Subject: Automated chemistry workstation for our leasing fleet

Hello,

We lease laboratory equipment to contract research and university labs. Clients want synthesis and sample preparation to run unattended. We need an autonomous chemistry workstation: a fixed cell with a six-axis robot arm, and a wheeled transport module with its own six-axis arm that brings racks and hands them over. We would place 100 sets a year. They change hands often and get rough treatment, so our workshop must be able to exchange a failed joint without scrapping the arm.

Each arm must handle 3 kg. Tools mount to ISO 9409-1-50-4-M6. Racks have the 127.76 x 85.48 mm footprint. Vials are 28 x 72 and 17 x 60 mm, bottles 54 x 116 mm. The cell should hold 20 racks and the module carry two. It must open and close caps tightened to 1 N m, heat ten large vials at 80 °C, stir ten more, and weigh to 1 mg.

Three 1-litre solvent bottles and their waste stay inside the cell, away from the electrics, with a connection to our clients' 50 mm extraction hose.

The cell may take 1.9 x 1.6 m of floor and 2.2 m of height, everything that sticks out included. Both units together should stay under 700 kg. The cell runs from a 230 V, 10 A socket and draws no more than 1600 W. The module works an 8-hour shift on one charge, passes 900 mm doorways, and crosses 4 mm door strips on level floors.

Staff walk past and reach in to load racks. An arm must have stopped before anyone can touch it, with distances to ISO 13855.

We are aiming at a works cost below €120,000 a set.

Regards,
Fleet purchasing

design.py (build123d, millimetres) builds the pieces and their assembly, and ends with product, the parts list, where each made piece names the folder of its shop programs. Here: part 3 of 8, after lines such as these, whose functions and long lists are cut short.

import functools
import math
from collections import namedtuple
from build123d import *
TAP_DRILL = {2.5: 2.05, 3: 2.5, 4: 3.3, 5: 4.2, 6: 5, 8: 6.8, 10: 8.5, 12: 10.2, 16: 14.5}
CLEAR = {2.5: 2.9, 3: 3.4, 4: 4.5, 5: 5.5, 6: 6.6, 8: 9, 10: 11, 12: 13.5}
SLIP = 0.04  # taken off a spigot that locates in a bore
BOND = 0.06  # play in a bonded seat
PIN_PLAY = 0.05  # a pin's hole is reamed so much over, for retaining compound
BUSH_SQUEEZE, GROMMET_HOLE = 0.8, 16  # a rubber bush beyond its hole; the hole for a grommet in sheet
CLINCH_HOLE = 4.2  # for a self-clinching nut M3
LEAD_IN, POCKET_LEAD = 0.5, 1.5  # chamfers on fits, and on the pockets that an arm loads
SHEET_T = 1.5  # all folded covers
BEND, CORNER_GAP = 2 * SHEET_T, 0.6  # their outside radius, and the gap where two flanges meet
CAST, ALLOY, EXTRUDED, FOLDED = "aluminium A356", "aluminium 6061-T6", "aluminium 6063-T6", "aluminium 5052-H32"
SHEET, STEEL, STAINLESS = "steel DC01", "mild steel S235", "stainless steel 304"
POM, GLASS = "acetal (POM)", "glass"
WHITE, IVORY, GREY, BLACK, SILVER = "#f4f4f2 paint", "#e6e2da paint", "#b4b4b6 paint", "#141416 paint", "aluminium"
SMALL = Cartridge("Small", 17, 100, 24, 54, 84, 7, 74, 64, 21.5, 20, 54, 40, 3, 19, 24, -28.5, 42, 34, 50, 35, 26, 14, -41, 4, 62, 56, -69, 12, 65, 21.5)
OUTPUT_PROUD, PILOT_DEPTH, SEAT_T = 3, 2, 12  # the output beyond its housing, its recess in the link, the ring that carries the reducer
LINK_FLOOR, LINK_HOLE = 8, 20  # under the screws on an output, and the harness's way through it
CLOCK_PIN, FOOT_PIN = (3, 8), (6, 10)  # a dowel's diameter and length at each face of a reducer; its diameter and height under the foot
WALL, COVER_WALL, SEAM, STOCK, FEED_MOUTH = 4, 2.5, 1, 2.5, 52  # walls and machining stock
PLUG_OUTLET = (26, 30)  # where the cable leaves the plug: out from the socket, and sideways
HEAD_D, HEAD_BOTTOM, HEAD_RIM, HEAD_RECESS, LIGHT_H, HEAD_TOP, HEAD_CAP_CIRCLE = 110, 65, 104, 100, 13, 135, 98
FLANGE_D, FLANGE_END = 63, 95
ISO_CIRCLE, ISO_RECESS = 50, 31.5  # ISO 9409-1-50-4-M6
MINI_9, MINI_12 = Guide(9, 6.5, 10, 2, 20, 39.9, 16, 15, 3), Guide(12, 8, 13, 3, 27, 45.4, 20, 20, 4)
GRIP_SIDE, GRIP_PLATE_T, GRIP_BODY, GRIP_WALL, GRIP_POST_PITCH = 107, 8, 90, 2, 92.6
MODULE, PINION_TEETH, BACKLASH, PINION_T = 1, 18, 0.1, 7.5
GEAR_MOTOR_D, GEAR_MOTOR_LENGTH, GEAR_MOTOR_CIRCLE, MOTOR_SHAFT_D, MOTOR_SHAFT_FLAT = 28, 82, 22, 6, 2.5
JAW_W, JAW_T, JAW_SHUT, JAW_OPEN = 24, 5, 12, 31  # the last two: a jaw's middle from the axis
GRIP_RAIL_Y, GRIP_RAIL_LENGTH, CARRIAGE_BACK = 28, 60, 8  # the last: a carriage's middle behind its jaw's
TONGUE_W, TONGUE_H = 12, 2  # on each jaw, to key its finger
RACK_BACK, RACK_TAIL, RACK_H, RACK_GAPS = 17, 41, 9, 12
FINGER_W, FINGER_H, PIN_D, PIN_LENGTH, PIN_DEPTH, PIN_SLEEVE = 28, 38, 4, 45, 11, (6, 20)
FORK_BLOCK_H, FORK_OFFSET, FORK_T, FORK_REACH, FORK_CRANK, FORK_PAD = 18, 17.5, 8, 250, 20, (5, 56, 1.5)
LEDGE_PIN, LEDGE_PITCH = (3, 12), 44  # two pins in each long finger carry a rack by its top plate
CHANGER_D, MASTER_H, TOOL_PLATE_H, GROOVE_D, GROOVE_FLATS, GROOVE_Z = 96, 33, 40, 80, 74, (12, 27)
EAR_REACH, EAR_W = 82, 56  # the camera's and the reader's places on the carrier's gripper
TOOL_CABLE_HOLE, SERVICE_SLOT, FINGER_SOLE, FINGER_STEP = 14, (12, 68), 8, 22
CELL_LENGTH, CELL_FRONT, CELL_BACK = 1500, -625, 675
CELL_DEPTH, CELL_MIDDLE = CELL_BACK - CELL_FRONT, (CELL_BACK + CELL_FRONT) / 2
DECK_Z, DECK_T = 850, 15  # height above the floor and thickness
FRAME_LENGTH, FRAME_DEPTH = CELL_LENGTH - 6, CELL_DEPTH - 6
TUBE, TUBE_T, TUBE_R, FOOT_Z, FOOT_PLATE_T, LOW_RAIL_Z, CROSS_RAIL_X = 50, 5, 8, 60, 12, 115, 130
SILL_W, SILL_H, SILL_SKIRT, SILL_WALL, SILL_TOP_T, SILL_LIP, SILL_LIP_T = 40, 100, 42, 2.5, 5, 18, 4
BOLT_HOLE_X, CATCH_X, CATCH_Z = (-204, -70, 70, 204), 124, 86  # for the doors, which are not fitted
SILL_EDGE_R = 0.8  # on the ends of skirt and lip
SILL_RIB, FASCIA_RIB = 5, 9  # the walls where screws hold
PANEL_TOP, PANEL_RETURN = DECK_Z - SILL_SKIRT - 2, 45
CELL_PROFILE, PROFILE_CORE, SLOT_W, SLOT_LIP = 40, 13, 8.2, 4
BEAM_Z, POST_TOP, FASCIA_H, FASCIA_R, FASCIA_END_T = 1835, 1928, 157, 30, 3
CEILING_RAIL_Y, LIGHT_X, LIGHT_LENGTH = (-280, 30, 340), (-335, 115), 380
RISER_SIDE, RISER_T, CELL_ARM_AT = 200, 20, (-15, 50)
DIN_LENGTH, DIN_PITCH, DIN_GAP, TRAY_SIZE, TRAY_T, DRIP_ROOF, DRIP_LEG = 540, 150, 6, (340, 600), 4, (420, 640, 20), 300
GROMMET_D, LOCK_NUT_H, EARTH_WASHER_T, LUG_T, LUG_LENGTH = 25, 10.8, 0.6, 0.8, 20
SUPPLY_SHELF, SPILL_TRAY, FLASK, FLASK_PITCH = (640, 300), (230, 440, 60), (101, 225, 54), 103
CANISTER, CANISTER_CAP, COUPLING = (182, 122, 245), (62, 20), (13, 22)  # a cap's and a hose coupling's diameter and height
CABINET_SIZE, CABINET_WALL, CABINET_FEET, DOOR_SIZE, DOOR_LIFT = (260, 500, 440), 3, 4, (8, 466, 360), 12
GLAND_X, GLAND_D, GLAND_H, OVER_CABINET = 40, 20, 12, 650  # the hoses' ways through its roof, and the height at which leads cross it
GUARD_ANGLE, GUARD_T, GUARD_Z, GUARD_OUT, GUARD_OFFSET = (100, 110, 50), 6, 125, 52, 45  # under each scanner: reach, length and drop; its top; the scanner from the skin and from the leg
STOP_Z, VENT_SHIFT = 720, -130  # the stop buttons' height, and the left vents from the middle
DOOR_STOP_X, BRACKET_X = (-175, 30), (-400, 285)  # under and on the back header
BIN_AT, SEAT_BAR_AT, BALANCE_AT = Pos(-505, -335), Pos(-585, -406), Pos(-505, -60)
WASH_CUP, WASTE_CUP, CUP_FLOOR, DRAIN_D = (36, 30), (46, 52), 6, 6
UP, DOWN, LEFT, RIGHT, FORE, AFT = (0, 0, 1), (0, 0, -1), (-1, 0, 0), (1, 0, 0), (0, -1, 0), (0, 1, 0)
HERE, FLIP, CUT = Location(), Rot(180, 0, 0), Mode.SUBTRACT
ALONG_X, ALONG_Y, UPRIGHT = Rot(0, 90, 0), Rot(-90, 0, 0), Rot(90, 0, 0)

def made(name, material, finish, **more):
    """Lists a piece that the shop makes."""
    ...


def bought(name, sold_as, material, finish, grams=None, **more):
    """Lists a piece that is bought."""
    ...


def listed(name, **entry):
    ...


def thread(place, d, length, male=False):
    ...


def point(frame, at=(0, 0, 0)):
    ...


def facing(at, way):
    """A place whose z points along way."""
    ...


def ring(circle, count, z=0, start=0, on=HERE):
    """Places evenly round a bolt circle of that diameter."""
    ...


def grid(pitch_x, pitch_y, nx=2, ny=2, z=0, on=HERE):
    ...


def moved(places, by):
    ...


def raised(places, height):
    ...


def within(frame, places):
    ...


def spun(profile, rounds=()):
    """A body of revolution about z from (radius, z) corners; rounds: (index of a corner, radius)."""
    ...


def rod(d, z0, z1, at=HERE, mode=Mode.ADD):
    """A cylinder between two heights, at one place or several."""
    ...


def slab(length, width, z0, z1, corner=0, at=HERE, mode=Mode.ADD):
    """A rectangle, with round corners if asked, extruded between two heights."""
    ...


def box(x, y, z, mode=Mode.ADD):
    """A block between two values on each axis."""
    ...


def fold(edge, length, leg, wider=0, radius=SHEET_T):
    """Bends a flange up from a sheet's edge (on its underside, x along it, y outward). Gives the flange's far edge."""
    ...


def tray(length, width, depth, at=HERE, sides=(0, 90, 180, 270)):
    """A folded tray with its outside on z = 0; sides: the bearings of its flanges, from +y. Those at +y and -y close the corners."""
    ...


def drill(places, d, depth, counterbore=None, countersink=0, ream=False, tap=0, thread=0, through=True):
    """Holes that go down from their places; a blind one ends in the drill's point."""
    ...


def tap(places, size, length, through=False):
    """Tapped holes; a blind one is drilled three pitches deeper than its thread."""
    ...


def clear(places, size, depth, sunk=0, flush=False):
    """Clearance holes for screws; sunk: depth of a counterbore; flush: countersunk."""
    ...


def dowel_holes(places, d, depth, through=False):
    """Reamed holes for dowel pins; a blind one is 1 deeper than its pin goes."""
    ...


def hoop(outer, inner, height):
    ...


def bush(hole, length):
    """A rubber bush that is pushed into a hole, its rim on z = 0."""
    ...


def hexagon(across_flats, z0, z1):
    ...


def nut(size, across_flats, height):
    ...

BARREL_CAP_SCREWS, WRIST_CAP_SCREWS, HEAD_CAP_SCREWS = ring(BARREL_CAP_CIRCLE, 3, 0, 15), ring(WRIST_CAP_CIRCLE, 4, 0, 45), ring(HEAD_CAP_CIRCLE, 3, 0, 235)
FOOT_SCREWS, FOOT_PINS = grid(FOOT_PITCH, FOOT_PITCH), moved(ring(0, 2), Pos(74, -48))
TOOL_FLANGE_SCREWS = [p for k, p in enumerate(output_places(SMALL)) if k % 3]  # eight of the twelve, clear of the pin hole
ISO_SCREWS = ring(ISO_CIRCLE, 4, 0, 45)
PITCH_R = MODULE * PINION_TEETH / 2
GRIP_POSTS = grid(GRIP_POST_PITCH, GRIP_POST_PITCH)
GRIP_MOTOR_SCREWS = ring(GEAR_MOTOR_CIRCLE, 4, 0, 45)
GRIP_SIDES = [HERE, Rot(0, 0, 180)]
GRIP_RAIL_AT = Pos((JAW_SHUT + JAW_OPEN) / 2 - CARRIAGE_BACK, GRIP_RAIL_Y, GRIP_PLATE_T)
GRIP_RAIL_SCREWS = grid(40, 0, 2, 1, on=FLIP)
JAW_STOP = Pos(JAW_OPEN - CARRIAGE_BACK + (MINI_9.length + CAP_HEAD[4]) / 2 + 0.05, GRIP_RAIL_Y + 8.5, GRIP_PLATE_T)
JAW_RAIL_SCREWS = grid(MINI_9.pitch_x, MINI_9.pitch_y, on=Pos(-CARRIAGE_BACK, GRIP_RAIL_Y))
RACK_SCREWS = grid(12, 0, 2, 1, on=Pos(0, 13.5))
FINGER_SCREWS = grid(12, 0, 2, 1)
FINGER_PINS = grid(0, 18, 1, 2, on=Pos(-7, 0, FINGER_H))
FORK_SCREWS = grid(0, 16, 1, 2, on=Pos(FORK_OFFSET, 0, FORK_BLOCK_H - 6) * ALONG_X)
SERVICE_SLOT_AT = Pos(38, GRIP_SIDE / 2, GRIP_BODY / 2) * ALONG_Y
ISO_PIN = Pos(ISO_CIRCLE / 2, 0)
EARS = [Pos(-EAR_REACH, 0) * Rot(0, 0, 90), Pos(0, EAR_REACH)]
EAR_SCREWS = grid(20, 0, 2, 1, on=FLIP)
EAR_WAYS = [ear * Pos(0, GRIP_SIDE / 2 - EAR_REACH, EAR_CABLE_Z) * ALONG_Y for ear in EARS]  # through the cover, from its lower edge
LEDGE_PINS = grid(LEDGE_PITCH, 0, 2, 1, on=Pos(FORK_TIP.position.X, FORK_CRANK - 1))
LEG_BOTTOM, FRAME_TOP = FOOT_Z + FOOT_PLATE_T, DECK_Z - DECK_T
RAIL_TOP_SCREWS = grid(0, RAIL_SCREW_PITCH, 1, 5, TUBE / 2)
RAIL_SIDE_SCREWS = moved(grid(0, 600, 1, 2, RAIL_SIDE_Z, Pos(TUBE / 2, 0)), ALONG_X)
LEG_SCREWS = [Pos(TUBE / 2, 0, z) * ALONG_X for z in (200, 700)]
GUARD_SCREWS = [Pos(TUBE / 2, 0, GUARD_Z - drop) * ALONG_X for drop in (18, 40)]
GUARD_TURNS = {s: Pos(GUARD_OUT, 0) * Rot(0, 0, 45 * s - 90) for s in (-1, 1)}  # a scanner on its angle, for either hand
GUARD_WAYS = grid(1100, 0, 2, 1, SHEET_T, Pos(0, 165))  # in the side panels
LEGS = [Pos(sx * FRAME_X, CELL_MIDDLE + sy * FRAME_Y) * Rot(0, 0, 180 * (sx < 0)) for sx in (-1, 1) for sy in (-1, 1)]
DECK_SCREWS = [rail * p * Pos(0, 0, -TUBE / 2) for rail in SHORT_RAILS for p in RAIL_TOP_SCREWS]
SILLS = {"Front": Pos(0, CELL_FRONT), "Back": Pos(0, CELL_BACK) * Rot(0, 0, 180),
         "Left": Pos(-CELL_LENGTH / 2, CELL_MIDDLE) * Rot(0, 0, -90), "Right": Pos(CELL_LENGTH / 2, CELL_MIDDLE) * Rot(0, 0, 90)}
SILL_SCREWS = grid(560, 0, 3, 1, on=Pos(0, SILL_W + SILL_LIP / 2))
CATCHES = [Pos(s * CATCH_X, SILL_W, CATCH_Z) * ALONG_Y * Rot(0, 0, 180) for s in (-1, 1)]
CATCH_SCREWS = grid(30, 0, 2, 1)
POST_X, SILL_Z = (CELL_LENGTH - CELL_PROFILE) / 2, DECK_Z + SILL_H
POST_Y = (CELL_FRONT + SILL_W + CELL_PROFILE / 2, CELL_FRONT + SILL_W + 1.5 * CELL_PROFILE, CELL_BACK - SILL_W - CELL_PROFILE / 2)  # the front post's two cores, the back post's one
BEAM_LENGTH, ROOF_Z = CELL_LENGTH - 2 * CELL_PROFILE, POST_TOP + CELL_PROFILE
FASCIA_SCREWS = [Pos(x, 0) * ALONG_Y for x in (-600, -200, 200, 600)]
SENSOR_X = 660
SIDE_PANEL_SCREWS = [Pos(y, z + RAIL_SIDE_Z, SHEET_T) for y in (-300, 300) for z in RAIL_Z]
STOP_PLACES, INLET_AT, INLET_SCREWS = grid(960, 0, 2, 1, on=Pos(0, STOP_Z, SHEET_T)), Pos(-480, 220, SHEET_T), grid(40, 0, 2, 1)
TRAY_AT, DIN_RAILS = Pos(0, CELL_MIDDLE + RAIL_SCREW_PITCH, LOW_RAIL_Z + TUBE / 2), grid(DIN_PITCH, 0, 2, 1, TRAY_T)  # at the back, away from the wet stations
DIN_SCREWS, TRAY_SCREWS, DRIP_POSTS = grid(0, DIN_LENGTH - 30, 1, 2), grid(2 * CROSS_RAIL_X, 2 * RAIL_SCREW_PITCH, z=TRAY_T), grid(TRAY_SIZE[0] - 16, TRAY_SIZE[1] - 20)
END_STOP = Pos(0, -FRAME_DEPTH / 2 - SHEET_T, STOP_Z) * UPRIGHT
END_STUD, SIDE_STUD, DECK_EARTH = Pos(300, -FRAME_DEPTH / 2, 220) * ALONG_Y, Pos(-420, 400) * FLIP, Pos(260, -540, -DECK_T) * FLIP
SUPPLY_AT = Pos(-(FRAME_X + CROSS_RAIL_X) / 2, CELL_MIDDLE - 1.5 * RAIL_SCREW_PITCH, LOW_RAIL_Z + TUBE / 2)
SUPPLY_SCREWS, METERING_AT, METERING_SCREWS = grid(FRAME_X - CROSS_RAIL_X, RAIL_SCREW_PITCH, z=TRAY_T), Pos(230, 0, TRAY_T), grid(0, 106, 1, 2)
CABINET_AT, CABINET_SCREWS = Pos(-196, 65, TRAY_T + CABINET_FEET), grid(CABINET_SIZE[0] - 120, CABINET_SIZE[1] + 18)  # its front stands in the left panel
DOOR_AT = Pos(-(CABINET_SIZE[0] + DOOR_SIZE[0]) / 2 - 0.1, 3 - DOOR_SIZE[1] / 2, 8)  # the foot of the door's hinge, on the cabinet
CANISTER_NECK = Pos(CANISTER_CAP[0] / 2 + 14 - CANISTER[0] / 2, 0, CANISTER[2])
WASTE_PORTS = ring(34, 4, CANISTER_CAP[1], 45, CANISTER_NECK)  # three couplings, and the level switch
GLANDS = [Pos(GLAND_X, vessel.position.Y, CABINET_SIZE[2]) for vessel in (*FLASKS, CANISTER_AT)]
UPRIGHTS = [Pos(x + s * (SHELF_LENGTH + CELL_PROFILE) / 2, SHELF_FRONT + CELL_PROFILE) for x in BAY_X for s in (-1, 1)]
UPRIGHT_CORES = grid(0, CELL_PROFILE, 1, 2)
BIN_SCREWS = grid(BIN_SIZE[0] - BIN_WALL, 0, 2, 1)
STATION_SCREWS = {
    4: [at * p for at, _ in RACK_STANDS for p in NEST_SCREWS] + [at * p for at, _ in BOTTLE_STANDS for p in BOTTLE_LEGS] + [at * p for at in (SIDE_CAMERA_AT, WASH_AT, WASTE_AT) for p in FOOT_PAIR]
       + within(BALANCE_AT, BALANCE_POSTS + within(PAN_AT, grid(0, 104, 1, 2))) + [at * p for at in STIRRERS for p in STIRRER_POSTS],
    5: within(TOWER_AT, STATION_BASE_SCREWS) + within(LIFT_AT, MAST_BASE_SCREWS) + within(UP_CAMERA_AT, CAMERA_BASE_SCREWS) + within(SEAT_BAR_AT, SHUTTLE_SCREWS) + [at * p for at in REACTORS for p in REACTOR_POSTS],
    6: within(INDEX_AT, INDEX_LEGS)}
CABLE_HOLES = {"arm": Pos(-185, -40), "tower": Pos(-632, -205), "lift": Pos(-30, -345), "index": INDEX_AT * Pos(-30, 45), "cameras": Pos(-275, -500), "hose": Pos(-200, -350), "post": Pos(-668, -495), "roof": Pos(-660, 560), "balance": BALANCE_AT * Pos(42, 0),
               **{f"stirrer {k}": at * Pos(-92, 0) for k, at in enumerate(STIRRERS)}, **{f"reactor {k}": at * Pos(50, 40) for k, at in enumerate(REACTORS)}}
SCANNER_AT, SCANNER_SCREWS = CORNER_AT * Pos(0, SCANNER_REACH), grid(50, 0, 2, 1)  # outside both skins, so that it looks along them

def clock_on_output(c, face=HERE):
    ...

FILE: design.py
@made("Head cap", "PA12", WHITE)
def make_head_cap():
    r, top = HEAD_D / 2, HEAD_TOP - HEAD_RIM
    with BuildPart() as cap:
        add(spun([(r - COVER_WALL, LIGHT_H), (r, LIGHT_H), (r, top - 4), (r / 2, top), (0, top), (0, top - 3), (r / 2, top - 3), (r - COVER_WALL, top - 7)], [(2, 7), (3, 150), (7, 4)]))
        with BuildPart() as feet:
            slab(14, 22, 0, top - 5.5, at=moved(HEAD_CAP_SCREWS, Pos(2, 0)))
            add(spun([(0, 0), (r, 0), (r, LIGHT_H), (r - 1, LIGHT_H), (r - 1, top - 9), (r - 5, top - 5.5), (0, top - 5.5)]), mode=Mode.INTERSECT)
        clear(raised(HEAD_CAP_SCREWS, top), 3, top, sunk=top - 14)
    return cap.part


def tool_flange_profile():
    """z = 0 lies on the output of axis 6."""
    end, pilot, skirt = FLANGE_END - HEAD_BOTTOM - OUTPUT_PROUD, SMALL.out_d / 2, HEAD_D / 2 - 1
    return [(7, 0), (pilot, 0), (pilot, LEAD_IN - PILOT_DEPTH), (pilot + LEAD_IN, -PILOT_DEPTH), (skirt, -PILOT_DEPTH), (skirt, 2), (FLANGE_D / 2, 2), (FLANGE_D / 2, end - LEAD_IN),
            (FLANGE_D / 2 - LEAD_IN, end), (ISO_RECESS / 2 + LEAD_IN, end), (ISO_RECESS / 2, end - LEAD_IN), (ISO_RECESS / 2, end - 6), (7, end - 6)]


@made("Tool flange", ALLOY, "#6e6258 paint")
def make_tool_flange():  # ISO 9409-1-50-4-M6
    end = FLANGE_END - HEAD_BOTTOM - OUTPUT_PROUD
    with BuildPart() as flange:
        add(spun(tool_flange_profile()))
        drill(raised(TOOL_FLANGE_SCREWS, end), CLEAR[3], end, counterbore=(6, end - LINK_FLOOR))
        tap(raised(ISO_SCREWS, end), 6, 11)
        drill([Pos(ISO_CIRCLE / 2, 0, end)], 6, 8, ream=True, through=False)
        clock_on_output(SMALL)
    return flange.part


@bought("Arm socket", "circular panel socket M16 x 1.5, keyed, 6 poles, 20 A", "brass", "nickel", 22, threads=[thread(HERE, 16, 12, male=True), thread(Pos(0, 0, 14), 16, 11, male=True)])
def make_arm_socket():
    with BuildPart() as socket:
        hexagon(19, 0, 3)
        rod(16, -12, 14)
        rod(12, 4, 14, mode=CUT)
    return socket.part


@bought("Arm plug", "angled circular plug M16 x 1.5, keyed, 6 poles, 20 A, with cord grip", "brass", "nickel", 45, threads=[thread(Pos(0, 0, 14.5), 16, 9)])
def make_arm_plug():
    with BuildPart() as plug:
        rod(20, 5.5, 36)
        rod(16, 0, PLUG_OUTLET[1], Pos(0, 0, PLUG_OUTLET[0]) * UPRIGHT)
        rod(16, 5.5, 14.5, mode=CUT)
        rod(11.9, 4, 14.5)
    return plug.part


# ---- Guides and grippers

# A fork's jaws press with 28 N each. A rack hangs level on the long fingers' four pins; those fingers put 7 N m on carriages that bear 18.
# The vial gripper's jaws press with 84 N. At a friction of 0.6 its four bonded sleeves turn a 16 mm cap with 1.4 N m, a 25 mm cap with 1.5 and a 32 mm cap with 1.8.
GRIP_GUIDE = f"profile rail and carriage miniature 9, long, {GRIP_RAIL_LENGTH} long, tapped from below, 2.55 kN"
GRIP_MOTOR = "planetary gear motor 28 mm, 48 V, 60 rpm, 0.6 N m, with encoder, holding brake and CAN driver"
VIAL_GRIP_MOTOR = "planetary gear motor 28 mm, 48 V, 30 rpm, 1.8 N m, with encoder, holding brake and CAN driver"
CHANGER = "electric tool changer 96, ball lock, 10 kg, with 6 contacts"


def rail(g, length, screws):
    with BuildPart() as bar:
        slab(length, g.rail_w, 0, g.rail_h)
        slab(length, 1.6, 0.55 * g.rail_h, 0.75 * g.rail_h, at=grid(0, g.rail_w, 1, 2), mode=CUT)  # ball tracks
        tap(screws, g.screw, g.rail_h, through=True)
    return bar.part

def carriage(g):
    with BuildPart() as block:
        slab(g.length, g.width, g.gap, g.height)
        slab(g.length, g.rail_w + 0.1, 0, g.rail_h + 0.1, mode=CUT)
        slab(g.length, 1.2, 0.55 * g.rail_h + 0.05, 0.75 * g.rail_h - 0.05, at=grid(0, g.rail_w, 1, 2))  # the rows of balls
        tap(grid(g.pitch_x, g.pitch_y, z=g.height), 3, 4)
    return block.part


@bought("Jaw rail", GRIP_GUIDE, "bearing steel", "ground steel", 23)
def make_jaw_rail():
    return rail(MINI_9, GRIP_RAIL_LENGTH, GRIP_RAIL_SCREWS)


@bought("Jaw carriage", GRIP_GUIDE, "bearing steel", "ground steel", 26)
def make_jaw_carriage():
    return carriage(MINI_9)


def gear_motor():
    with BuildPart() as motor:
        rod(GEAR_MOTOR_D, -GEAR_MOTOR_LENGTH, 0)
        rod(16, 0, 2)
        rod(MOTOR_SHAFT_D + 0.1, -5, 2, mode=CUT)
        slab(12, 6, -GEAR_MOTOR_LENGTH - 4, -GEAR_MOTOR_LENGTH)  # keyed socket
        tap(GRIP_MOTOR_SCREWS, 3, 5)
    return motor.part


def gear_motor_shaft():
    with BuildPart() as shaft:
        rod(MOTOR_SHAFT_D, -4.9, 16)
        box((MOTOR_SHAFT_FLAT, 4), (-4, 4), (GRIP_PLATE_T + 0.5, 16), CUT)
    return shaft.part


@bought("Gripper motor", GRIP_MOTOR, "steel and zinc", "steel", 205)
def make_gripper_motor():
    return gear_motor()


@bought("Gripper motor shaft", GRIP_MOTOR, "steel C45", "steel", 5)
def make_gripper_motor_shaft():
    return gear_motor_shaft()


@bought("Vial gripper motor", VIAL_GRIP_MOTOR, "steel and zinc", "steel", 240)
def make_vial_gripper_motor():
    return gear_motor()


@bought("Vial gripper motor shaft", VIAL_GRIP_MOTOR, "steel C45", "steel", 5)
def make_vial_gripper_motor_shaft():
    return gear_motor_shaft()


def pinion_bore():
    with BuildSketch(mode=Mode.PRIVATE) as bore:
        Circle((MOTOR_SHAFT_D + SLIP) / 2)
        split(bisect_by=Plane.YZ.offset(MOTOR_SHAFT_FLAT + SLIP / 2), keep=Keep.BOTTOM)
    return bore.sketch


@made("Pinion", "brass C360", "brass")
def make_pinion():
    base, root = PITCH_R * math.cos(math.radians(20)), PITCH_R - 1.25 * MODULE
    involute = lambda r: math.tan(math.acos(base / r)) - math.acos(base / r)
    half = lambda r: (math.pi * MODULE - BACKLASH) / 4 / PITCH_R + involute(PITCH_R) - involute(max(r, base))
    flank = [(r * math.sin(half(r)), r * math.cos(half(r))) for r in (base, PITCH_R, PITCH_R + MODULE / 2, PITCH_R + MODULE)]
    with BuildPart() as pinion:
        with BuildSketch():
            with BuildSketch(mode=Mode.PRIVATE) as tooth:
                with BuildLine():
                    Spline(*flank)
                    Polyline((0, root - 1), ((root - 1) * math.tan(half(base)), root - 1), flank[0])
                    mirror(about=Plane.YZ)
                    RadiusArc(flank[-1], (-flank[-1][0], flank[-1][1]), -PITCH_R - MODULE)
                make_face()
            Circle(root)
            with PolarLocations(0, PINION_TEETH):
                add(tooth.sketch)
            add(pinion_bore(), mode=CUT)
        extrude(amount=PINION_T)
    return pinion.part


@made("Jaw rack", STAINLESS, "stainless steel")
def make_jaw_rack():
    slope, half = math.tan(math.radians(20)) * MODULE, (math.pi * MODULE + BACKLASH) / 4
    with BuildPart() as rack:
        box((-RACK_TAIL, JAW_W / 2), (PITCH_R - MODULE, RACK_BACK), (-RACK_H, 0))
        with BuildSketch():
            with Locations(*[(-k * math.pi * MODULE, PITCH_R) for k in range(1, RACK_GAPS + 1)]):
                Polygon((-half - slope, -MODULE), (half + slope, -MODULE), (half - 1.25 * slope, 1.25 * MODULE), (1.25 * slope - half, 1.25 * MODULE), align=None)
        extrude(amount=-RACK_H, mode=CUT)
        tap(RACK_SCREWS, 3, RACK_H, through=True)
    return rack.part


def gripper_top():
    """The plate on the flange, with its ISO 9409-1-50-4-M6 spigot, pin hole and screw holes."""
    slab(GRIP_SIDE, GRIP_SIDE, 0, GRIP_PLATE_T, 4)
    rod(ISO_RECESS - SLIP, -3, 0)
    drill([Pos(0, 0, GRIP_PLATE_T)], TOOL_CABLE_HOLE, GRIP_PLATE_T + 3)
    drill(raised([ISO_PIN], GRIP_PLATE_T), 6 + 2 * PIN_PLAY, GRIP_PLATE_T, ream=True)  # the pin is bonded here while it sits in the flange
    clear(raised(ISO_SCREWS, GRIP_PLATE_T), 6, GRIP_PLATE_T)
    tap(raised(GRIP_POSTS, GRIP_PLATE_T), 5, GRIP_PLATE_T, through=True)


@made("Gripper top", ALLOY, "#dcdce0 paint")
def make_gripper_top():
    with BuildPart() as top:
        gripper_top()
    return top.part


@made("Camera plate", ALLOY, BLACK)
def make_camera_plate():
    with BuildPart() as top:
        with BuildSketch() as outline:
            RectangleRounded(GRIP_SIDE, GRIP_SIDE, 4)
            with Locations(*moved(EARS, Pos(0, -12))):
                RectangleRounded(EAR_W, 70, 8)
            fillet([v for v in outline.vertices() if abs(abs(v.X) + abs(v.Y) - (GRIP_SIDE + EAR_W) / 2) < 0.01], 6)
        extrude(amount=GRIP_PLATE_T)
        gripper_top()
        for ear in EARS:
            clear(within(ear, EAR_SCREWS), 3, GRIP_PLATE_T)
    return top.part


def gripper_cover():
    with BuildPart() as cover:
        slab(GRIP_SIDE, GRIP_SIDE, 0, GRIP_BODY, 4)
        slab(GRIP_SIDE - 2 * GRIP_WALL, GRIP_SIDE - 2 * GRIP_WALL, 0, GRIP_BODY, 4 - GRIP_WALL, mode=CUT)
    return cover.part


@made("Gripper cover", EXTRUDED, "#dcdce0 paint")
def make_gripper_cover():
    with BuildPart() as cover:
        add(gripper_cover())
        slab(*SERVICE_SLOT, -4, 1, 4, SERVICE_SLOT_AT, CUT)
    return cover.part


@made("Fork cover", EXTRUDED, BLACK)
def make_fork_cover():
    with BuildPart() as cover:
        add(gripper_cover())
        drill(EAR_WAYS, 12, GRIP_WALL)
    return cover.part


@bought("Cover grommet", "push-in rubber grommet for a 12 mm hole, 12 x 8, 2 mm panel", "rubber", "black rubber", 0.9)
def make_cover_grommet():
    return spun([(4, -GRIP_WALL - 2), (5.5, -GRIP_WALL - 2), (7, -GRIP_WALL), (6, -GRIP_WALL), (6, 0), (8, 0), (8, 2), (4, 2)], [(6, 0.8)])


@made("Jaw plate", ALLOY, SILVER)
def make_jaw_plate():
    with BuildPart() as plate:
        slab(GRIP_SIDE, GRIP_SIDE, 0, GRIP_PLATE_T, 4)
        drill([Pos(0, 0, GRIP_PLATE_T)], 8, GRIP_PLATE_T)
        rod(16.1, 0, 2.5, mode=CUT)
        clear(raised(GRIP_MOTOR_SCREWS, GRIP_PLATE_T), 3, GRIP_PLATE_T, flush=True)
        clear(raised(GRIP_POSTS, GRIP_PLATE_T), 5, GRIP_PLATE_T, flush=True)
        for side in GRIP_SIDES:
            clear(within(side * GRIP_RAIL_AT, moved(GRIP_RAIL_SCREWS, FLIP)), 3, GRIP_PLATE_T)
            tap([side * JAW_STOP], 4, GRIP_PLATE_T, through=True)
    return plate.part


@made("Jaw", ALLOY, SILVER)
def make_jaw():
    half, front, ear = JAW_W / 2 - 0.05, GRIP_RAIL_Y + 12, -CARRIAGE_BACK - 12.5
    back = MODULE + 0.5 - PITCH_R  # clear of the other jaw's rack
    with BuildPart() as jaw:
        with BuildSketch() as outline:
            Polygon((-half, back), (half, back), (half, front), (ear, front), (ear, GRIP_RAIL_Y - 12), (-half, GRIP_RAIL_Y - 12), align=None)
            fillet(outline.vertices().sort_by_distance((-half, GRIP_RAIL_Y - 12, 0))[0], 4.5)
        extrude(amount=JAW_T)
        slab(2 * half, TONGUE_W - 0.1, JAW_T, JAW_T + TONGUE_H)
        clear(raised(JAW_RAIL_SCREWS + RACK_SCREWS, JAW_T), 3, JAW_T, flush=True)
        tap(raised(FINGER_SCREWS, JAW_T + TONGUE_H), 3, JAW_T + TONGUE_H, through=True)
    return jaw.part


@made("Pin finger", ALLOY, SILVER)
def make_pin_finger():
    with BuildPart() as finger:
        slab(JAW_W - 0.5, FINGER_W, 0, FINGER_H, 2)
        box((2, JAW_W), (-FINGER_W, FINGER_W), (FINGER_STEP, FINGER_H), CUT)
        slab(2 * JAW_W, TONGUE_W, 0, TONGUE_H + 0.2, mode=CUT)
        drill(FINGER_PINS, PIN_D + PIN_PLAY, PIN_DEPTH + 1, ream=True, through=False)
        for place, height in zip(FINGER_SCREWS, (FINGER_H, FINGER_STEP)):
            clear(raised([place], height), 3, height, sunk=height - FINGER_SOLE)
    return finger.part


@bought("Finger pin", f"hardened dowel pin {PIN_D} m6 x {PIN_LENGTH}, stainless, DIN 6325", "stainless steel 420, hardened", "bright steel", 4.4)
def make_finger_pin():
    with BuildPart() as pin:
        rod(PIN_D, 0, PIN_LENGTH)
    return pin.part


@bought("Finger sleeve", f"rubber sleeve {PIN_SLEEVE[0]} x {PIN_SLEEVE[1]}, 80 Shore A, for a {PIN_D} mm pin", "rubber FKM", "grey rubber", 0.6)
def make_finger_sleeve():  # bonded, so that it does not roll on a cap
    return hoop(PIN_SLEEVE[0], PIN_D + BOND, PIN_SLEEVE[1])


@bought("Finger pad", "self-adhesive rubber strip 5 x 56 x 1.5", "rubber FKM", "grey rubber", 0.8)
def make_finger_pad():
    with BuildPart() as pad:
        slab(FORK_PAD[1], FORK_PAD[0], 0, FORK_PAD[2], 2)
    return pad.part


@listed("Flange pin", bought="ISO2338 6x14")
def make_flange_pin():
    with BuildPart() as pin:
        rod(6, 0, 14)
    return pin.part


@made("Fork block", ALLOY, SILVER)
def make_fork_block():
    with BuildPart() as block:
        box((0.25 - JAW_W / 2, FORK_OFFSET), (-FINGER_W / 2, FINGER_W / 2), (0, FORK_BLOCK_H))
        slab(2 * JAW_W, TONGUE_W, 0, TONGUE_H + 0.2, mode=CUT)
        clear(raised(FINGER_SCREWS, FORK_BLOCK_H), 3, FORK_BLOCK_H, sunk=FORK_BLOCK_H - FINGER_SOLE)
        tap(FORK_SCREWS, 4, 10)
    return block.part


@made("Fork finger", "aluminium 7075-T6", SILVER)
def make_fork_finger():
    knee, tip = FORK_REACH - 95, FORK_REACH - 65
    with BuildPart() as finger:
        with BuildSketch() as outline:
            Polygon((-16, -10), (knee, -10), (tip + 4, FORK_CRANK - 8), (FORK_REACH, FORK_CRANK - 8), (FORK_REACH, FORK_CRANK + 2), (tip, FORK_CRANK + 2), (knee - 4, 8), (-16, 8), align=None)
            fillet(outline.vertices(), 3)
        extrude(amount=FORK_T / 2, both=True)
        clear(grid(16, 0, 2, 1, FORK_T / 2), 4, FORK_T)
        dowel_holes(raised(LEDGE_PINS, FORK_T / 2), LEDGE_PIN[0], FORK_T, through=True)
    return finger.part


@bought("Changer master", CHANGER, "aluminium", BLACK, 420)
def make_changer_master():
    with BuildPart() as master:
        add(spun([(TOOL_CABLE_HOLE / 2, -3), ((ISO_RECESS - SLIP) / 2, -3), ((ISO_RECESS - SLIP) / 2, 0), (38, 0), (38, 10), (44, 12), (44, MASTER_H), (15, MASTER_H), (14, MASTER_H + 12), (TOOL_CABLE_HOLE / 2, MASTER_H + 12)]))
        rod(6 - SLIP, -5, 0, ISO_PIN)
        slab(24, 36, 12, MASTER_H - 2, 3, Pos(-50, 0))  # contact block
        clear(raised(ISO_SCREWS, MASTER_H), 6, MASTER_H, sunk=MASTER_H - GRIP_PLATE_T)
    return master.part


@bought("Changer plate", CHANGER, "aluminium", BLACK, 380)
def make_changer_plate():
    r, low, high = CHANGER_D / 2, *GROOVE_Z
    with BuildPart() as plate:
        add(spun([(15.03, 0), (r, 0), (r, low), (GROOVE_D / 2, low), (GROOVE_D / 2, high), (r, high), (r, TOOL_PLATE_H), (ISO_RECESS / 2, TOOL_PLATE_H), (ISO_RECESS / 2, TOOL_PLATE_H - 6),
                  (TOOL_CABLE_HOLE / 2, TOOL_PLATE_H - 6), (TOOL_CABLE_HOLE / 2, 13), (13.95, 13)]))
        slab(10, GROOVE_D / 2, low, high, at=ring(GROOVE_FLATS + 10, 8), mode=CUT)  # flats, by which the holder keeps the tool's bearing
        drill(raised([ISO_PIN], TOOL_PLATE_H), 6 + SLIP, 8, through=False)
        tap(raised(ISO_SCREWS, TOOL_PLATE_H), 6, 11)
    return plate.part


@bought("Wrist camera", "smart camera 5 MP with lens and ring light, 48 V 4 W, CAN", "aluminium", BLACK, 260)
def make_wrist_camera():
    with BuildPart() as camera:
        slab(40, 40, 0, 62, 4)
        rod(32, 62, 88)
        rod(52, 88, 112)  # the open fingers pass under it
        rod(26, 106, 112, mode=CUT)
        tap(EAR_SCREWS, 3, 6)
    return camera.part


@bought("Code reader", "bar code reader, 48 V 2 W, CAN", "aluminium", BLACK, 150)
def make_code_reader():
    with BuildPart() as reader:
        slab(50, 44, 0, 70, 4)
        slab(34, 18, 68, 70, 3, mode=CUT)
        tap(EAR_SCREWS, 3, 6)
    return reader.part


# ---- Cell: frame, skin and roof

def frame_tube(length, along):
    with BuildSketch(Plane(along), mode=Mode.PRIVATE) as section:
        RectangleRounded(TUBE, TUBE, TUBE_R)
        RectangleRounded(TUBE - 2 * TUBE_T, TUBE - 2 * TUBE_T, TUBE_R - TUBE_T, mode=CUT)
    extrude(section.sketch, length / 2, both=True)


@made("Frame leg", STEEL, IVORY)
def make_frame_leg():
    with BuildPart() as leg:
        frame_tube(FRAME_TOP - LEG_BOTTOM, Pos(0, 0, (FRAME_TOP + LEG_BOTTOM) / 2))
        tap(LEG_SCREWS + GUARD_SCREWS, 5, TUBE_T, through=True)
    return leg.part


@made("Long rail", STEEL, IVORY)
def make_long_rail():
    with BuildPart() as tube:
        frame_tube(FRAME_LENGTH - 2 * TUBE, ALONG_X)
        drill([Pos(0, 0, -TUBE / 2) * FLIP], 5, TUBE_T)  # vent
    return tube.part


@made("Short rail", STEEL, IVORY)
def make_short_rail():
    with BuildPart() as tube:
        frame_tube(FRAME_DEPTH - 2 * TUBE, ALONG_Y)
        tap(RAIL_TOP_SCREWS, 5, TUBE_T, through=True)
        tap(RAIL_SIDE_SCREWS, 5, TUBE_T, through=True)
    return tube.part


@made("Foot plate", STEEL, IVORY)
def make_foot_plate():
    with BuildPart() as plate:
        slab(TUBE, TUBE, 0, FOOT_PLATE_T, TUBE_R)
        tap([Pos(0, 0, FOOT_PLATE_T)], 12, FOOT_PLATE_T, through=True)
    return plate.part


@bought("Levelling foot", "machine mount, stem M12 x 80, pad 60, 500 kg", "zinc steel", "zinc steel", 110, threads=[thread(Pos(0, 0, 108), 12, 80, male=True)])
def make_levelling_foot():
    with BuildPart() as foot:
        add(spun([(0, 0), (30, 0), (30, 4.4), (10, 18), (6, 18), (6, 108), (0, 108)]))
        hexagon(17, 21, 28)
    return foot.part


@listed("Foot nut", bought="ISO4032 M12")
def make_foot_nut():
    return nut(12, 18, LOCK_NUT_H)


@made("Deck", ALLOY, "#d8d8d6 paint")
def make_deck():
    with BuildPart() as deck:
        slab(FRAME_LENGTH, FRAME_DEPTH, -DECK_T, 0, 5, Pos(0, CELL_MIDDLE))
        clear(DECK_SCREWS, 5, DECK_T, flush=True)
        tap([DECK_EARTH], 5, 10)
        clear([u * p for u in UPRIGHTS for p in UPRIGHT_CORES], 8, DECK_T)
        clear(within(BIN_AT, BIN_SCREWS), 3, DECK_T)
        tap([s * p for s in SILLS.values() for p in SILL_SCREWS], 5, DECK_T, through=True)
        tap(within(Pos(*CELL_ARM_AT), FOOT_SCREWS), 8, DECK_T, through=True)
        dowel_holes(within(Pos(*CELL_ARM_AT), FOOT_PINS), FOOT_PIN[0], DECK_T, through=True)
        for size, places in STATION_SCREWS.items():
            tap(places, size, DECK_T, through=True)
        drill(list(CABLE_HOLES.values()), GROMMET_D, DECK_T)
    return deck.part


@bought("Grommet", f"push-in cable bush {GROMMET_D} x 12", "rubber", "black rubber", 3)
def make_grommet():
    return bush(GROMMET_D, 12)


@made("Arm riser", ALLOY, SILVER)
def make_arm_riser():
    with BuildPart() as riser:
        slab(RISER_SIDE, RISER_SIDE, 0, RISER_T, 10)
        clear(raised(FOOT_SCREWS, RISER_T), 8, RISER_T)
        dowel_holes(raised(FOOT_PINS, RISER_T), FOOT_PIN[0], RISER_T, through=True)
    return riser.part


def sill_section():
    """x runs inward from the outer face, y upward from the deck."""
    with BuildSketch(mode=Mode.PRIVATE) as section:
        Polygon((0, -SILL_SKIRT), (SILL_WALL, -SILL_SKIRT), (SILL_WALL, 0), (SILL_W + SILL_LIP, 0), (SILL_W + SILL_LIP, SILL_LIP_T), (SILL_W, SILL_LIP_T), (SILL_W, SILL_H), (0, SILL_H), align=None)
        fillet(section.vertices().group_by(Axis.Y)[-1], 2)
        fillet(section.vertices().group_by(Axis.Y)[0] + section.vertices().group_by(Axis.X)[-1], SILL_EDGE_R)
        with Locations((SILL_W / 2, (SILL_H + SILL_WALL - SILL_TOP_T) / 2)):
            RectangleRounded(SILL_W - 2 * SILL_WALL, SILL_H - SILL_WALL - SILL_TOP_T, 1, mode=CUT)
        with Locations((SILL_W - SILL_RIB / 2, CATCH_Z)):
            Rectangle(SILL_RIB, 12)
    return section.sketch


def sill(length, post_side=0):
    """A mitred sill along x; with post_side, it has holes for the posts' screws and their key."""
    extrude(Plane.YZ * sill_section(), length / 2, both=True)
    for s in (-1, 1):
        split(bisect_by=Plane((s * length / 2, 0, 0), z_dir=(-s, -1, 0)))
    clear(raised(SILL_SCREWS, SILL_LIP_T), 5, SILL_LIP_T)
    if post_side:
        places = [Pos(post_side * (y - CELL_MIDDLE), SILL_W / 2) for y in POST_Y]
        clear(raised(places, SILL_H), 8, SILL_TOP_T)
        drill(moved(places, FLIP), 15, SILL_WALL)


@made("Front sill", EXTRUDED, IVORY)
def make_front_sill():
    with BuildPart() as part:
        sill(CELL_LENGTH)
        drill([Pos(x, SILL_W / 2, SILL_H) for x in BOLT_HOLE_X], 20, SILL_TOP_T)
        tap([c * p for c in CATCHES for p in CATCH_SCREWS], 3, SILL_RIB, through=True)
    return part.part


@made("Back sill", EXTRUDED, IVORY)
def make_back_sill():
    with BuildPart() as part:
        sill(CELL_LENGTH)
    return part.part


@made("Left sill", EXTRUDED, IVORY)
def make_left_sill():
    with BuildPart() as part:
        sill(CELL_DEPTH, -1)
    return part.part


@made("Right sill", EXTRUDED, IVORY)
def make_right_sill():
    with BuildPart() as part:
        sill(CELL_DEPTH, 1)
    return part.part


@bought("Door catch", "magnetic door catch, 44 x 14", "zinc", "#c8c2b0 paint", 45)
def make_door_catch():
    with BuildPart() as catch:
        box((-22, 22), (-6, 34), (0, 14))
        rod(13, 0, 1, grid(18, 0, 2, 1, on=Pos(0, 24)), CUT)  # pole faces
        clear(raised(CATCH_SCREWS, 14), 3, 14)
    return catch.part


@bought("Bolt socket", "snap-in floor socket for a door bolt, 20 mm hole, plate 34 x 24", "PA6", "#8a8478 plastic", 4)
def make_bolt_socket():
    low = -SILL_TOP_T
    with BuildPart() as socket:
        add(spun([(0, low - 3), (9.5, low - 3), (10.5, low), (10, low), (10, 0), (0, 0)]))
        slab(34, 24, 0, 1, 2)
        rod(14, low - 3, 1, mode=CUT)
    return socket.part


@bought("Door stop", "self-adhesive door stop 58 x 20 x 16", "PA6", "white plastic", 20)
def make_door_stop():
    with BuildPart() as stop:
        slab(58, 20, 0, 16, 2)
    return stop.part


@bought("Header bracket", "corner bracket 36 x 40 for profile", "zinc", SILVER, 60)
def make_header_bracket():
    with BuildPart() as bracket:
        box((-18, 18), (-16, CELL_PROFILE / 2), (0, 4))
        box((-18, 18), (CELL_PROFILE / 2 - 4, CELL_PROFILE / 2), (0, 44))
        clear([Pos(0, 0, 4)], 5, 4)
    return bracket.part


@made("End panel", SHEET, IVORY)
def make_end_panel():  # front and back; it wraps round the legs
    height, face = PANEL_TOP - FOOT_Z, Pos(0, -FRAME_DEPTH / 2 - SHEET_T, (PANEL_TOP + FOOT_Z) / 2) * ALONG_Y
    with BuildPart() as panel:
        slab(FRAME_LENGTH + 2 * SHEET_T - 2 * BEND, height, 0, SHEET_T, at=face)
        for turn in (90, 270):
            fold(face * Rot(0, 0, turn) * Pos(0, FRAME_LENGTH / 2 + SHEET_T - BEND), height, PANEL_RETURN - BEND)
        clear(raised([Pos(0, -CELL_MIDDLE) * leg * p for leg in LEGS[::2] for p in LEG_SCREWS + GUARD_SCREWS], SHEET_T), 5, SHEET_T)
        drill([END_STOP], 22.3, SHEET_T)
        drill([END_STUD], 5, SHEET_T, ream=True)
    return panel.part


def side_panel(vents, ways):
    half = FRAME_DEPTH / 2 + SHEET_T - PANEL_RETURN - 1
    box((-half, half), (FOOT_Z, PANEL_TOP), (0, SHEET_T))
    clear(SIDE_PANEL_SCREWS, 5, SHEET_T)
    drill([SIDE_STUD], 5, SHEET_T, ream=True)
    drill(STOP_PLACES, 22.3, SHEET_T)
    slab(80, 6, 0, SHEET_T, 2.9, grid(100, 16, 3, 6, on=Pos(vents, 260)) + grid(100, 16, 3, 6, on=Pos(vents, 680)), CUT)  # air in below, out above
    drill(ways, GROMMET_HOLE, SHEET_T)


@made("Right panel", SHEET, IVORY)
def make_right_panel():
    with BuildPart() as panel:
        side_panel(0, GUARD_WAYS)
    return panel.part


@made("Left panel", SHEET, IVORY)
def make_left_panel():
    with BuildPart() as panel:
        side_panel(VENT_SHIFT, GUARD_WAYS[:1])
        _, y, z = point(SUPPLY_AT * CABINET_AT)
        slab(CABINET_SIZE[1] + 4, CABINET_SIZE[2] + 4, 0, SHEET_T, 2, Pos(CELL_MIDDLE - y, z + CABINET_SIZE[2] / 2), CUT)
        slab(27.5, 47.5, -SHEET_T, 0, 1, INLET_AT, CUT)
        drill(within(INLET_AT, INLET_SCREWS), CLINCH_HOLE, SHEET_T, ream=True)
    return panel.part


# The cell has no doors. Three scanners watch the floor on all four sides, 185 above it; two share the right side, where the carrier parks.
# ISO 13855, with 0.6 s to a stop: 1600 x 0.6 + 1200 - 0.4 x 185 = 2090 from what the arm can reach. The fields end 2.8 m from the skin.
@made("Scanner angle", ALLOY, SILVER)
def make_scanner_angle():  # drilled for either hand
    out, length, drop = GUARD_ANGLE
    with BuildPart() as angle:
        box((0, out), (-length / 2, length / 2), (-GUARD_T, 0))
        box((0, GUARD_T), (-length / 2, length / 2), (-drop, 0))
        for s, turn in GUARD_TURNS.items():
            clear(within(Pos(GUARD_T - TUBE / 2, s * GUARD_OFFSET, -GUARD_Z), GUARD_SCREWS), 5, GUARD_T)
            clear(within(turn, SCANNER_SCREWS), 5, GUARD_T)
    return angle.part


def profile_section(cells, slotted):
    """A 40 x 40 or 40 x 80 profile: a core in each cell, on four diagonal webs; closed faces, or T-slots 8."""
    c, half = PROFILE_CORE / 2, CELL_PROFILE / 2
    void = [(1.8 - c, c), (c - 1.8, c), *([(10, 11.8), (10, half - SLOT_LIP), (-10, half - SLOT_LIP), (-10, 11.8)] if slotted else [(half - 4.8, half - 3), (4.8 - half, half - 3)])]
    with BuildSketch(mode=Mode.PRIVATE) as section:
        RectangleRounded(CELL_PROFILE, cells * CELL_PROFILE, 2)
        with GridLocations(0, CELL_PROFILE, 1, cells):
            Circle(TAP_DRILL[8] / 2, mode=CUT)
            with PolarLocations(0, 4):
                Polygon(*void, align=None, mode=CUT)
                if slotted:
                    with Locations((0, half - SLOT_LIP / 2)):
                        Rectangle(SLOT_W, SLOT_LIP, mode=CUT)
                    with Locations((half - 5, half - 5)):
                        Rectangle(5, 5, mode=CUT)
    return section.sketch


def profile(length, cells=1, slotted=False, ends=(0, 1)):
    """A length of profile standing on z = 0, its cores tapped M8 at the ends named."""
    extrude(profile_section(cells, slotted), length)
    cores = grid(0, CELL_PROFILE, 1, cells)
    tap([p for end in ends for p in (raised(cores, length) if end else moved(cores, FLIP))], 8, 24)


def across(heights, way, y=0):
    """Mouths of holes through a profile's core."""
    return [facing(Vector(0, y, z) + Vector(way) * CELL_PROFILE / 2, way) for z in heights]


@made("Front post", EXTRUDED, BLACK)
def make_front_post():
    with BuildPart() as post:
        profile(POST_TOP - SILL_Z, 2)
        clear(across([BEAM_Z - SILL_Z], RIGHT, -CELL_PROFILE / 2), 8, CELL_PROFILE)
    return post.part


@made("Back post", EXTRUDED, BLACK)
def make_back_post():
    with BuildPart() as post:
        profile(POST_TOP - SILL_Z)
        clear(across([BEAM_Z - SILL_Z], RIGHT), 8, CELL_PROFILE)
    return post.part


@made("Header beam", EXTRUDED, BLACK)
def make_header_beam():
    with BuildPart() as beam:
        profile(BEAM_LENGTH)
        clear(across([BEAM_LENGTH / 2 + p.position.X for p in FASCIA_SCREWS], AFT), 5, CELL_PROFILE)
        clear(across([BEAM_LENGTH / 2 + s * SENSOR_X for s in (-1, 1)], RIGHT), 5, CELL_PROFILE)
        tap(across([BEAM_LENGTH / 2 - x for x in BRACKET_X], LEFT), 5, 30)
    return beam.part


@made("Side beam", EXTRUDED, BLACK)
def make_side_beam():
    start = CELL_FRONT + SILL_W
    with BuildPart() as beam:
        profile(CELL_DEPTH - 2 * SILL_W, ends=())
        clear(across([y - start for y in POST_Y], AFT), 8, CELL_PROFILE)
        clear(across([y - start for y in CEILING_RAIL_Y], RIGHT), 8, CELL_PROFILE)
    return beam.part


@made("Ceiling rail", EXTRUDED, SILVER)
def make_ceiling_rail():
    with BuildPart() as bar:
        profile(BEAM_LENGTH, slotted=True)
    return bar.part


@bought("Slot nut", "T-slot nut for profile, slot 8, M5, steel", "zinc steel", "zinc steel", 10)
def make_slot_nut():  # z = 0 is the profile's face, x runs along the slot
    with BuildPart() as nut:
        slab(20, 13, -SLOT_LIP - 5, -SLOT_LIP)
        slab(20, 7.8, -SLOT_LIP, -1)
        tap([Pos(0, 0, -1)], 5, SLOT_LIP + 4, through=True)
    return nut.part


def fascia_section(hollow=True):
    """x runs inward from the outer face, y upward from the lower edge."""
    with BuildSketch(mode=Mode.PRIVATE) as section:
        for wall, back, mode in ((0, 0, Mode.ADD), (2.2, 3.5, CUT))[:1 + hollow]:
            with BuildSketch(mode=mode) as skin:
                with Locations((wall, wall)):
                    Rectangle(SILL_W - wall - back, FASCIA_H - 2 * wall, align=(Align.MIN, Align.MIN))
                fillet(skin.vertices().group_by(Axis.X)[0].sort_by(Axis.Y)[-1], FASCIA_R - wall)
        with Locations((SILL_W - FASCIA_RIB / 2, CELL_PROFILE / 2)):
            Rectangle(FASCIA_RIB, 14)
    return section.sketch


@made("Fascia", EXTRUDED, IVORY)
def make_fascia():
    with BuildPart() as fascia:
        extrude(Plane.YZ * fascia_section(), CELL_LENGTH / 2 - FASCIA_END_T, both=True)
        tap(within(Pos(0, SILL_W, CELL_PROFILE / 2), FASCIA_SCREWS), 5, FASCIA_RIB, through=True)
    return fascia.part


@made("Fascia end", FOLDED, IVORY)
def make_fascia_end():
    with BuildPart() as end:
        extrude(fascia_section(False), FASCIA_END_T / 2, both=True)
    return end.part


@made("Roof", FOLDED, WHITE)
def make_roof():
    with BuildPart() as roof:
        slab(CELL_LENGTH, CELL_DEPTH - 2 * SILL_W - 1, 0, SHEET_T, 2, Pos(0, CELL_MIDDLE))
        clear([Pos(s * POST_X, y, SHEET_T) for s in (-1, 1) for y in POST_Y], 8, SHEET_T)
    return roof.part


@bought("Light bar", "LED light bar 380, 24 V 8 W", "aluminium and polycarbonate", "white plastic", 230)
def make_light_bar():
    with BuildPart() as bar:
        slab(26, LIGHT_LENGTH, 0, 4)
        slab(26, LIGHT_LENGTH - 100, 0, 22, 3)
        fillet(bar.edges().group_by(Axis.Z)[-1], 2.5)
        box((-36, -13), (30 - LIGHT_LENGTH / 2, 34 - LIGHT_LENGTH / 2), (0, 26))  # the lug for tilting it
        clear(grid(0, CEILING_RAIL_Y[2] - CEILING_RAIL_Y[1], 1, 2, 4), 5, 4)
    return bar.part

@bought("Fume sensor", "solvent vapour sensor in a case, stem mount M5, 24 V 2 W", "ABS", "#c4c8cc plastic", 420, threads=[thread(HERE, 5, CELL_PROFILE + 7, male=True)])
def make_fume_sensor():
    with BuildPart() as sensor:
        rod(5, -CELL_PROFILE - 7, 0)
        rod(30, 0, 28)
        slab(98, 38, 28, 212, 3)
    return sensor.part


@listed("Nut", bought="ISO4032 M5")
def make_nut():
    return nut(5, 8, 4.7)


# ---- Liquid supply, under the deck

@made("Supply shelf", SHEET, "zinc steel")
def make_supply_shelf():
    with BuildPart() as shelf:
        slab(*SUPPLY_SHELF, 0, TRAY_T, 5)
        slab(CABINET_SIZE[0] - 80, CABINET_SIZE[1] + 38, -TRAY_T, 0, 5, CABINET_AT * Pos(0, 0, -CABINET_FEET))
        clear(SUPPLY_SCREWS, 5, TRAY_T)
        tap(within(METERING_AT, METERING_SCREWS) + within(CABINET_AT, raised(CABINET_SCREWS, -CABINET_FEET)), 4, TRAY_T, through=True)
    return shelf.part


# The solvents stand apart from the electrics, in a cabinet that opens and is vented to the outside; its spigot goes to the laboratory's extraction.
@bought("Solvent cabinet", "built-in solvent safety cabinet for 8 litres, 500 x 260 x 440, with extraction spigot 50 and four hose glands", SHEET, "yellow paint", 15000)
def make_solvent_cabinet():
    (length, width, height), wall, (thick, _, high) = CABINET_SIZE, CABINET_WALL, DOOR_SIZE
    spigot = Pos(-length / 2, 0, height - 30) * Rot(0, -90, 0)
    with BuildPart() as cabinet:
        slab(length, width, 0, height)
        slab(length - 90, 56, -CABINET_FEET, 0, 4, grid(0, width - 20, 1, 2))
        rod(50, 0, 30, spigot)
        rod(GLAND_D + 10, 0, GLAND_H, GLANDS)
        slab(length - 2 * wall, width - 2 * wall, wall, height - wall, mode=CUT)
        box((-length / 2, 0), (-SPILL_TRAY[1] / 2 - 4, SPILL_TRAY[1] / 2 + 4), (wall, high + wall), CUT)
        rod(46, -wall, 30, spigot, CUT)
        rod(GLAND_D, -wall, GLAND_H, GLANDS, CUT)
        for lug in raised([DOOR_AT], 0) + raised([DOOR_AT], high - 50):
            slab(thick + 0.4, thick, -6, 0, at=lug)
            rod(4, 0, DOOR_LIFT, lug)
        slab(thick + 16.4, 14, 100, 200, at=DOOR_AT * Pos(-8, -thick / 2 - 7.05))  # the open door meets it
        clear(CABINET_SCREWS, 4, CABINET_FEET)
    return cabinet.part


@bought("Cabinet door", "lift-off door for that cabinet, 466 x 360, with sight glass, seal and magnetic catch", SHEET, "yellow paint", 2800)
def make_cabinet_door():
    thick, width, high = DOOR_SIZE
    with BuildPart() as door:
        rod(thick, 0, high)
        box((-thick / 2, thick / 2), (0, width - thick / 2), (0, high))
        box((-thick / 2 - 16, -thick / 2), (width - 24, width - 16), (high / 2 - 40, high / 2 + 40))  # grip
        slab(thick, 2 * thick, high - 57 - DOOR_LIFT, high - 50, mode=CUT)
        rod(4.2, 0, DOOR_LIFT + 1, [HERE, Pos(0, 0, high - 50)], CUT)
    return door.part


def tub(length, width, height):
    with BuildPart() as part:
        slab(length, width, 0, height, 6)
        slab(length - 4, width - 4, 2, height, 4, mode=CUT)
    return part.part


@bought("Spill tray", "spill tray 440 x 230 x 60, 5.7 litres", "PP", "white plastic", 330)
def make_spill_tray():
    return tub(*SPILL_TRAY)


@bought("Flask", "laboratory bottle 1 litre, GL45, with vented cap, dip tube and self-closing quick coupling", GLASS, "clear", 590, prop=True)
def make_flask():
    r, height, neck, plug, top = FLASK[0] / 2, FLASK[1], FLASK[2] / 2, COUPLING[0] / 2, FLASK[1] + COUPLING[1]
    return spun([(0, 0), (r, 0), (r, height - 75), (neck, height - 28), (neck, height), (plug, height), (plug, top), (2, top), (2, height - 4), (neck - 6, height - 4),
                 (neck - 6, height - 28), (r - 3, height - 76), (r - 3, 4), (0, 4)], [(1, 6)])


# It holds more than the three flasks together. At 4 litres the level switch has the controller stop both pumps.
# Each vessel is unplugged at its cap and lifted out by itself, over the tray's rim.
@bought("Waste canister", "solvent waste canister 5 litres, with safety cap: vent filter, three self-closing quick couplings and a port M12", "HDPE", "white plastic", 420)
def make_waste_canister():
    (length, width, height), (cap, rise) = CANISTER, CANISTER_CAP
    with BuildPart() as canister:
        slab(length, width, 0, height, 14)
        rod(cap, 0, rise, CANISTER_NECK)
        slab(84, 20, height, height + 36, 6, Pos(42, 0))  # handle
        slab(64, 20, height, height + 26, at=Pos(42, 0), mode=CUT)
        rod(COUPLING[0], 0, COUPLING[1], WASTE_PORTS[:3])
        slab(length - 4, width - 4, 2, height - 2, 12, mode=CUT)
        rod(cap - 10, -2, rise - 8, CANISTER_NECK, CUT)
        rod(DRAIN_D, -8, COUPLING[1], WASTE_PORTS[:3], CUT)
        tap(WASTE_PORTS[3:], 12, 8, through=True)
    return canister.part


@bought("Level switch", "optical level switch M12, stem 70, for solvents, intrinsically safe, 24 V 0.5 W, with keyed plug", "PTFE and stainless steel", "stainless steel", 40, threads=[thread(HERE, 12, 8, male=True)])
def make_level_switch():
    with BuildPart() as switch:
        add(spun([(0, -70), (4, -66), (4, -8), (6, -8), (6, COUPLING[1]), (0, COUPLING[1])]))
        hexagon(17, 0, 6)
    return switch.part


@bought("Metering pump", "metering pump 0.05 to 50 ml a minute, PTFE head, 24 V 8 W", "aluminium and PTFE", "dark grey paint", 620)
def make_metering_pump():
    with BuildPart() as pump:
        slab(60, 120, 0, 4, 4)
        slab(60, 90, 0, 70, 4)
        clear(raised(METERING_SCREWS, 4), 4, 4)
    return pump.part


# ---- Controls, on 35 mm rails

@made("Electrical tray", SHEET, "zinc steel")
def make_electrical_tray():
    with BuildPart() as part:
        slab(*TRAY_SIZE, 0, TRAY_T, 5)
        clear(TRAY_SCREWS, 5, TRAY_T)
        tap([bar * p for bar in DIN_RAILS for p in DIN_SCREWS], 4, TRAY_T, through=True)
        tap(raised(DRIP_POSTS, TRAY_T), 5, TRAY_T, through=True)
    return part.part


@made("Drip roof", FOLDED, SILVER)
def make_drip_roof():  # whatever comes through the deck runs off beside the tray
    with BuildPart() as roof:
        tray(*DRIP_ROOF, Pos(0, 0, SHEET_T) * FLIP)
        clear(raised(DRIP_POSTS, SHEET_T), 5, SHEET_T)
    return roof.part


def din_rail(length):
    with BuildPart() as bar:
        slab(27, length, 0, 7.5)
        slab(35, length, 6.5, 7.5)
        slab(25, length, 1, 7.5, mode=CUT)
        clear(grid(0, length - 30, 1, 2, 1), 4, 1)
    return bar.part


def din_unit(width, height, depth):
    """A unit whose foot clips over an EN 60715 rail along y; its terminals lie in the two steps."""
    with BuildPart() as unit:
        slab(height, width, 4, depth - 12, 1)
        slab(height - 30, width, depth - 12, depth, 1)
        slab(35, width, 6.45, 7.5, mode=CUT)
        slab(33.8, width, 0, 7.5, mode=CUT)
    return unit.part


@bought("Cell rail", f"top-hat rail 35 x 7.5, {DIN_LENGTH} long", "zinc steel", "zinc steel", 192)
def make_cell_rail():
    return din_rail(DIN_LENGTH)


@bought("Breaker", "residual current breaker, 2 poles, 230 V 10 A, 30 mA", "PA6", "white plastic", 220)
def make_breaker():
    return din_unit(36, 85, 76)


@bought("Drive supply", "rail power supply 230 V to 48 V 20 A, 960 W, 30 A for 4 s", "aluminium", SILVER, 2400)
def make_drive_supply():
    return din_unit(110, 125, 150)


@bought("Logic supply", "rail power supply 230 V to 24 V 25 A, 600 W", "aluminium", SILVER, 1500)
def make_logic_supply():
    return din_unit(86, 125, 128)


@bought("Earth block", "earth terminal block, 10 ways, bonds to its rail", "PA6 and copper", "#40a030 plastic", 120)
def make_earth_block():
    return din_unit(30, 70, 50)


@listed("Earth stud", bought="STUD M5x12")
def make_earth_stud():
    return spun([(0, 0), (2.5, 0), (2.5, 11.4), (1.9, 12), (0, 12)])


@bought("Earth washer", "serrated lock washer M5, DIN 6798 A", "spring steel", "zinc steel", 0.3)
def make_earth_washer():
    return hoop(10, 5.3, EARTH_WASHER_T)


@bought("Earth lug", "ring terminal M5, 2.5 mm2, crimped on the earth wire", "tinned copper", "tin", 1.2)
def make_earth_lug():
    with BuildPart() as lug:
        rod(9.5, 0, LUG_T)
        box((0, 10), (-2, 2), (0, LUG_T))
        rod(5, 8, LUG_LENGTH, Pos(0, 0, 2.6) * ALONG_X)
        rod(5.3, 0, LUG_T, mode=CUT)
    return lug.part


@bought("Fuse block", "fuse terminal block, 9 ways, 60 V DC, with fuses of 2 to 20 A", "PA6", "grey plastic", 260)
def make_fuse_block():
    return din_unit(74, 80, 64)


@bought("Brake chopper", "brake chopper 48 V, switches at 54 V, with 100 W resistor and thermal cut-out", "aluminium", SILVER, 600)
def make_brake_chopper():
    return din_unit(50, 125, 110)


@bought("Safety relay", "safety relay, 10 two-channel inputs, feedback loop, prompt and 0.5 s delayed contacts 6 A, 24 V 4 W", "PA6", "yellow plastic", 340)
def make_safety_relay():
    return din_unit(45, 99, 114)


@bought("Contactor", "contactor 48 V DC 40 A, 2 poles and a mirror contact, coil 24 V 4 W", "PA6", "grey plastic", 480)
def make_contactor():
    return din_unit(45, 85, 100)


@bought("Controller", "robot controller with 2 terminated CAN ports, 4 PoE Ethernet ports and radio, 24 V 40 W", "aluminium", "dark grey paint", 1400)
def make_controller():
    return din_unit(90, 140, 130)


@bought("Station driver", "station module: 6 closed-loop stepper drivers 3 A with brake outputs, and 12 outputs 5 A, 24 V, CAN", "PA6", "green plastic", 900)
def make_station_driver():
    return din_unit(160, 120, 70)


@bought("Sensor module", "I/O module: 8 outputs 1 A, 4 analogue inputs and a serial port, 24 V, CAN", "PA6", "green plastic", 300)
def make_sensor_module():
    return din_unit(90, 100, 70)


@bought("Switch isolator", "isolating switch amplifier [Ex ia] IIC for one intrinsically safe sensor, 24 V 1 W", "PA6", "blue plastic", 110)
def make_switch_isolator():
    return din_unit(12.5, 99, 114)


STOP = "red mushroom stop switch, screwed collar, 22 mm hole, 2 NC, 24 V 6 A"


@bought("Stop button", STOP, "PA6", "red plastic", 28, threads=[thread(Pos(0, 0, -0.5), 22, 12.5, male=True)])
def make_stop_button():
    return spun([(0, -13), (11, -13), (11, 0), (14.75, 0), (14.75, 11), (10, 11), (10, 20), (20, 22), (20, 35), (0, 39)], [(8, 4)])


@bought("Stop contacts", STOP, "PA6", "grey plastic", 32, threads=[thread(HERE, 22, 11.5)])
def make_stop_contacts():
    with BuildPart() as block:
        rod(29, -14, 0)
        slab(30, 40, -45, -14, 2)
        rod(22, -12.5, 0, mode=CUT)
    return block.part


@bought("Mains inlet", "power entry module C14 with fuse and switch, 250 V 10 A, screwed", "PA6", "black plastic", 30)
def make_mains_inlet():
    with BuildPart() as inlet:
        slab(31, 51.5, 0, 3, 2)
        slab(50, 14, 0, 3, 6)
        slab(27, 47, -28, 0, 2)
        slab(24.5, 16.5, -14, 3, 2, Pos(0, -13.5), CUT)
        slab(20, 13, 3, 7, 1, Pos(0, 14))
        clear(raised(INLET_SCREWS, 3), 3, 3)
    return inlet.part


@bought("Inlet boot", "insulating boot for a power entry module 27 x 47", "rubber", "black rubber", 14)
def make_inlet_boot():
    with BuildPart() as boot:
        slab(33, 53, -49, -8, 5)
        slab(25.6, 46.2, -46, -8, 1.5, mode=CUT)  # stretched on
        rod(20, -49, -46, Pos(0, -6), CUT)
    return boot.part
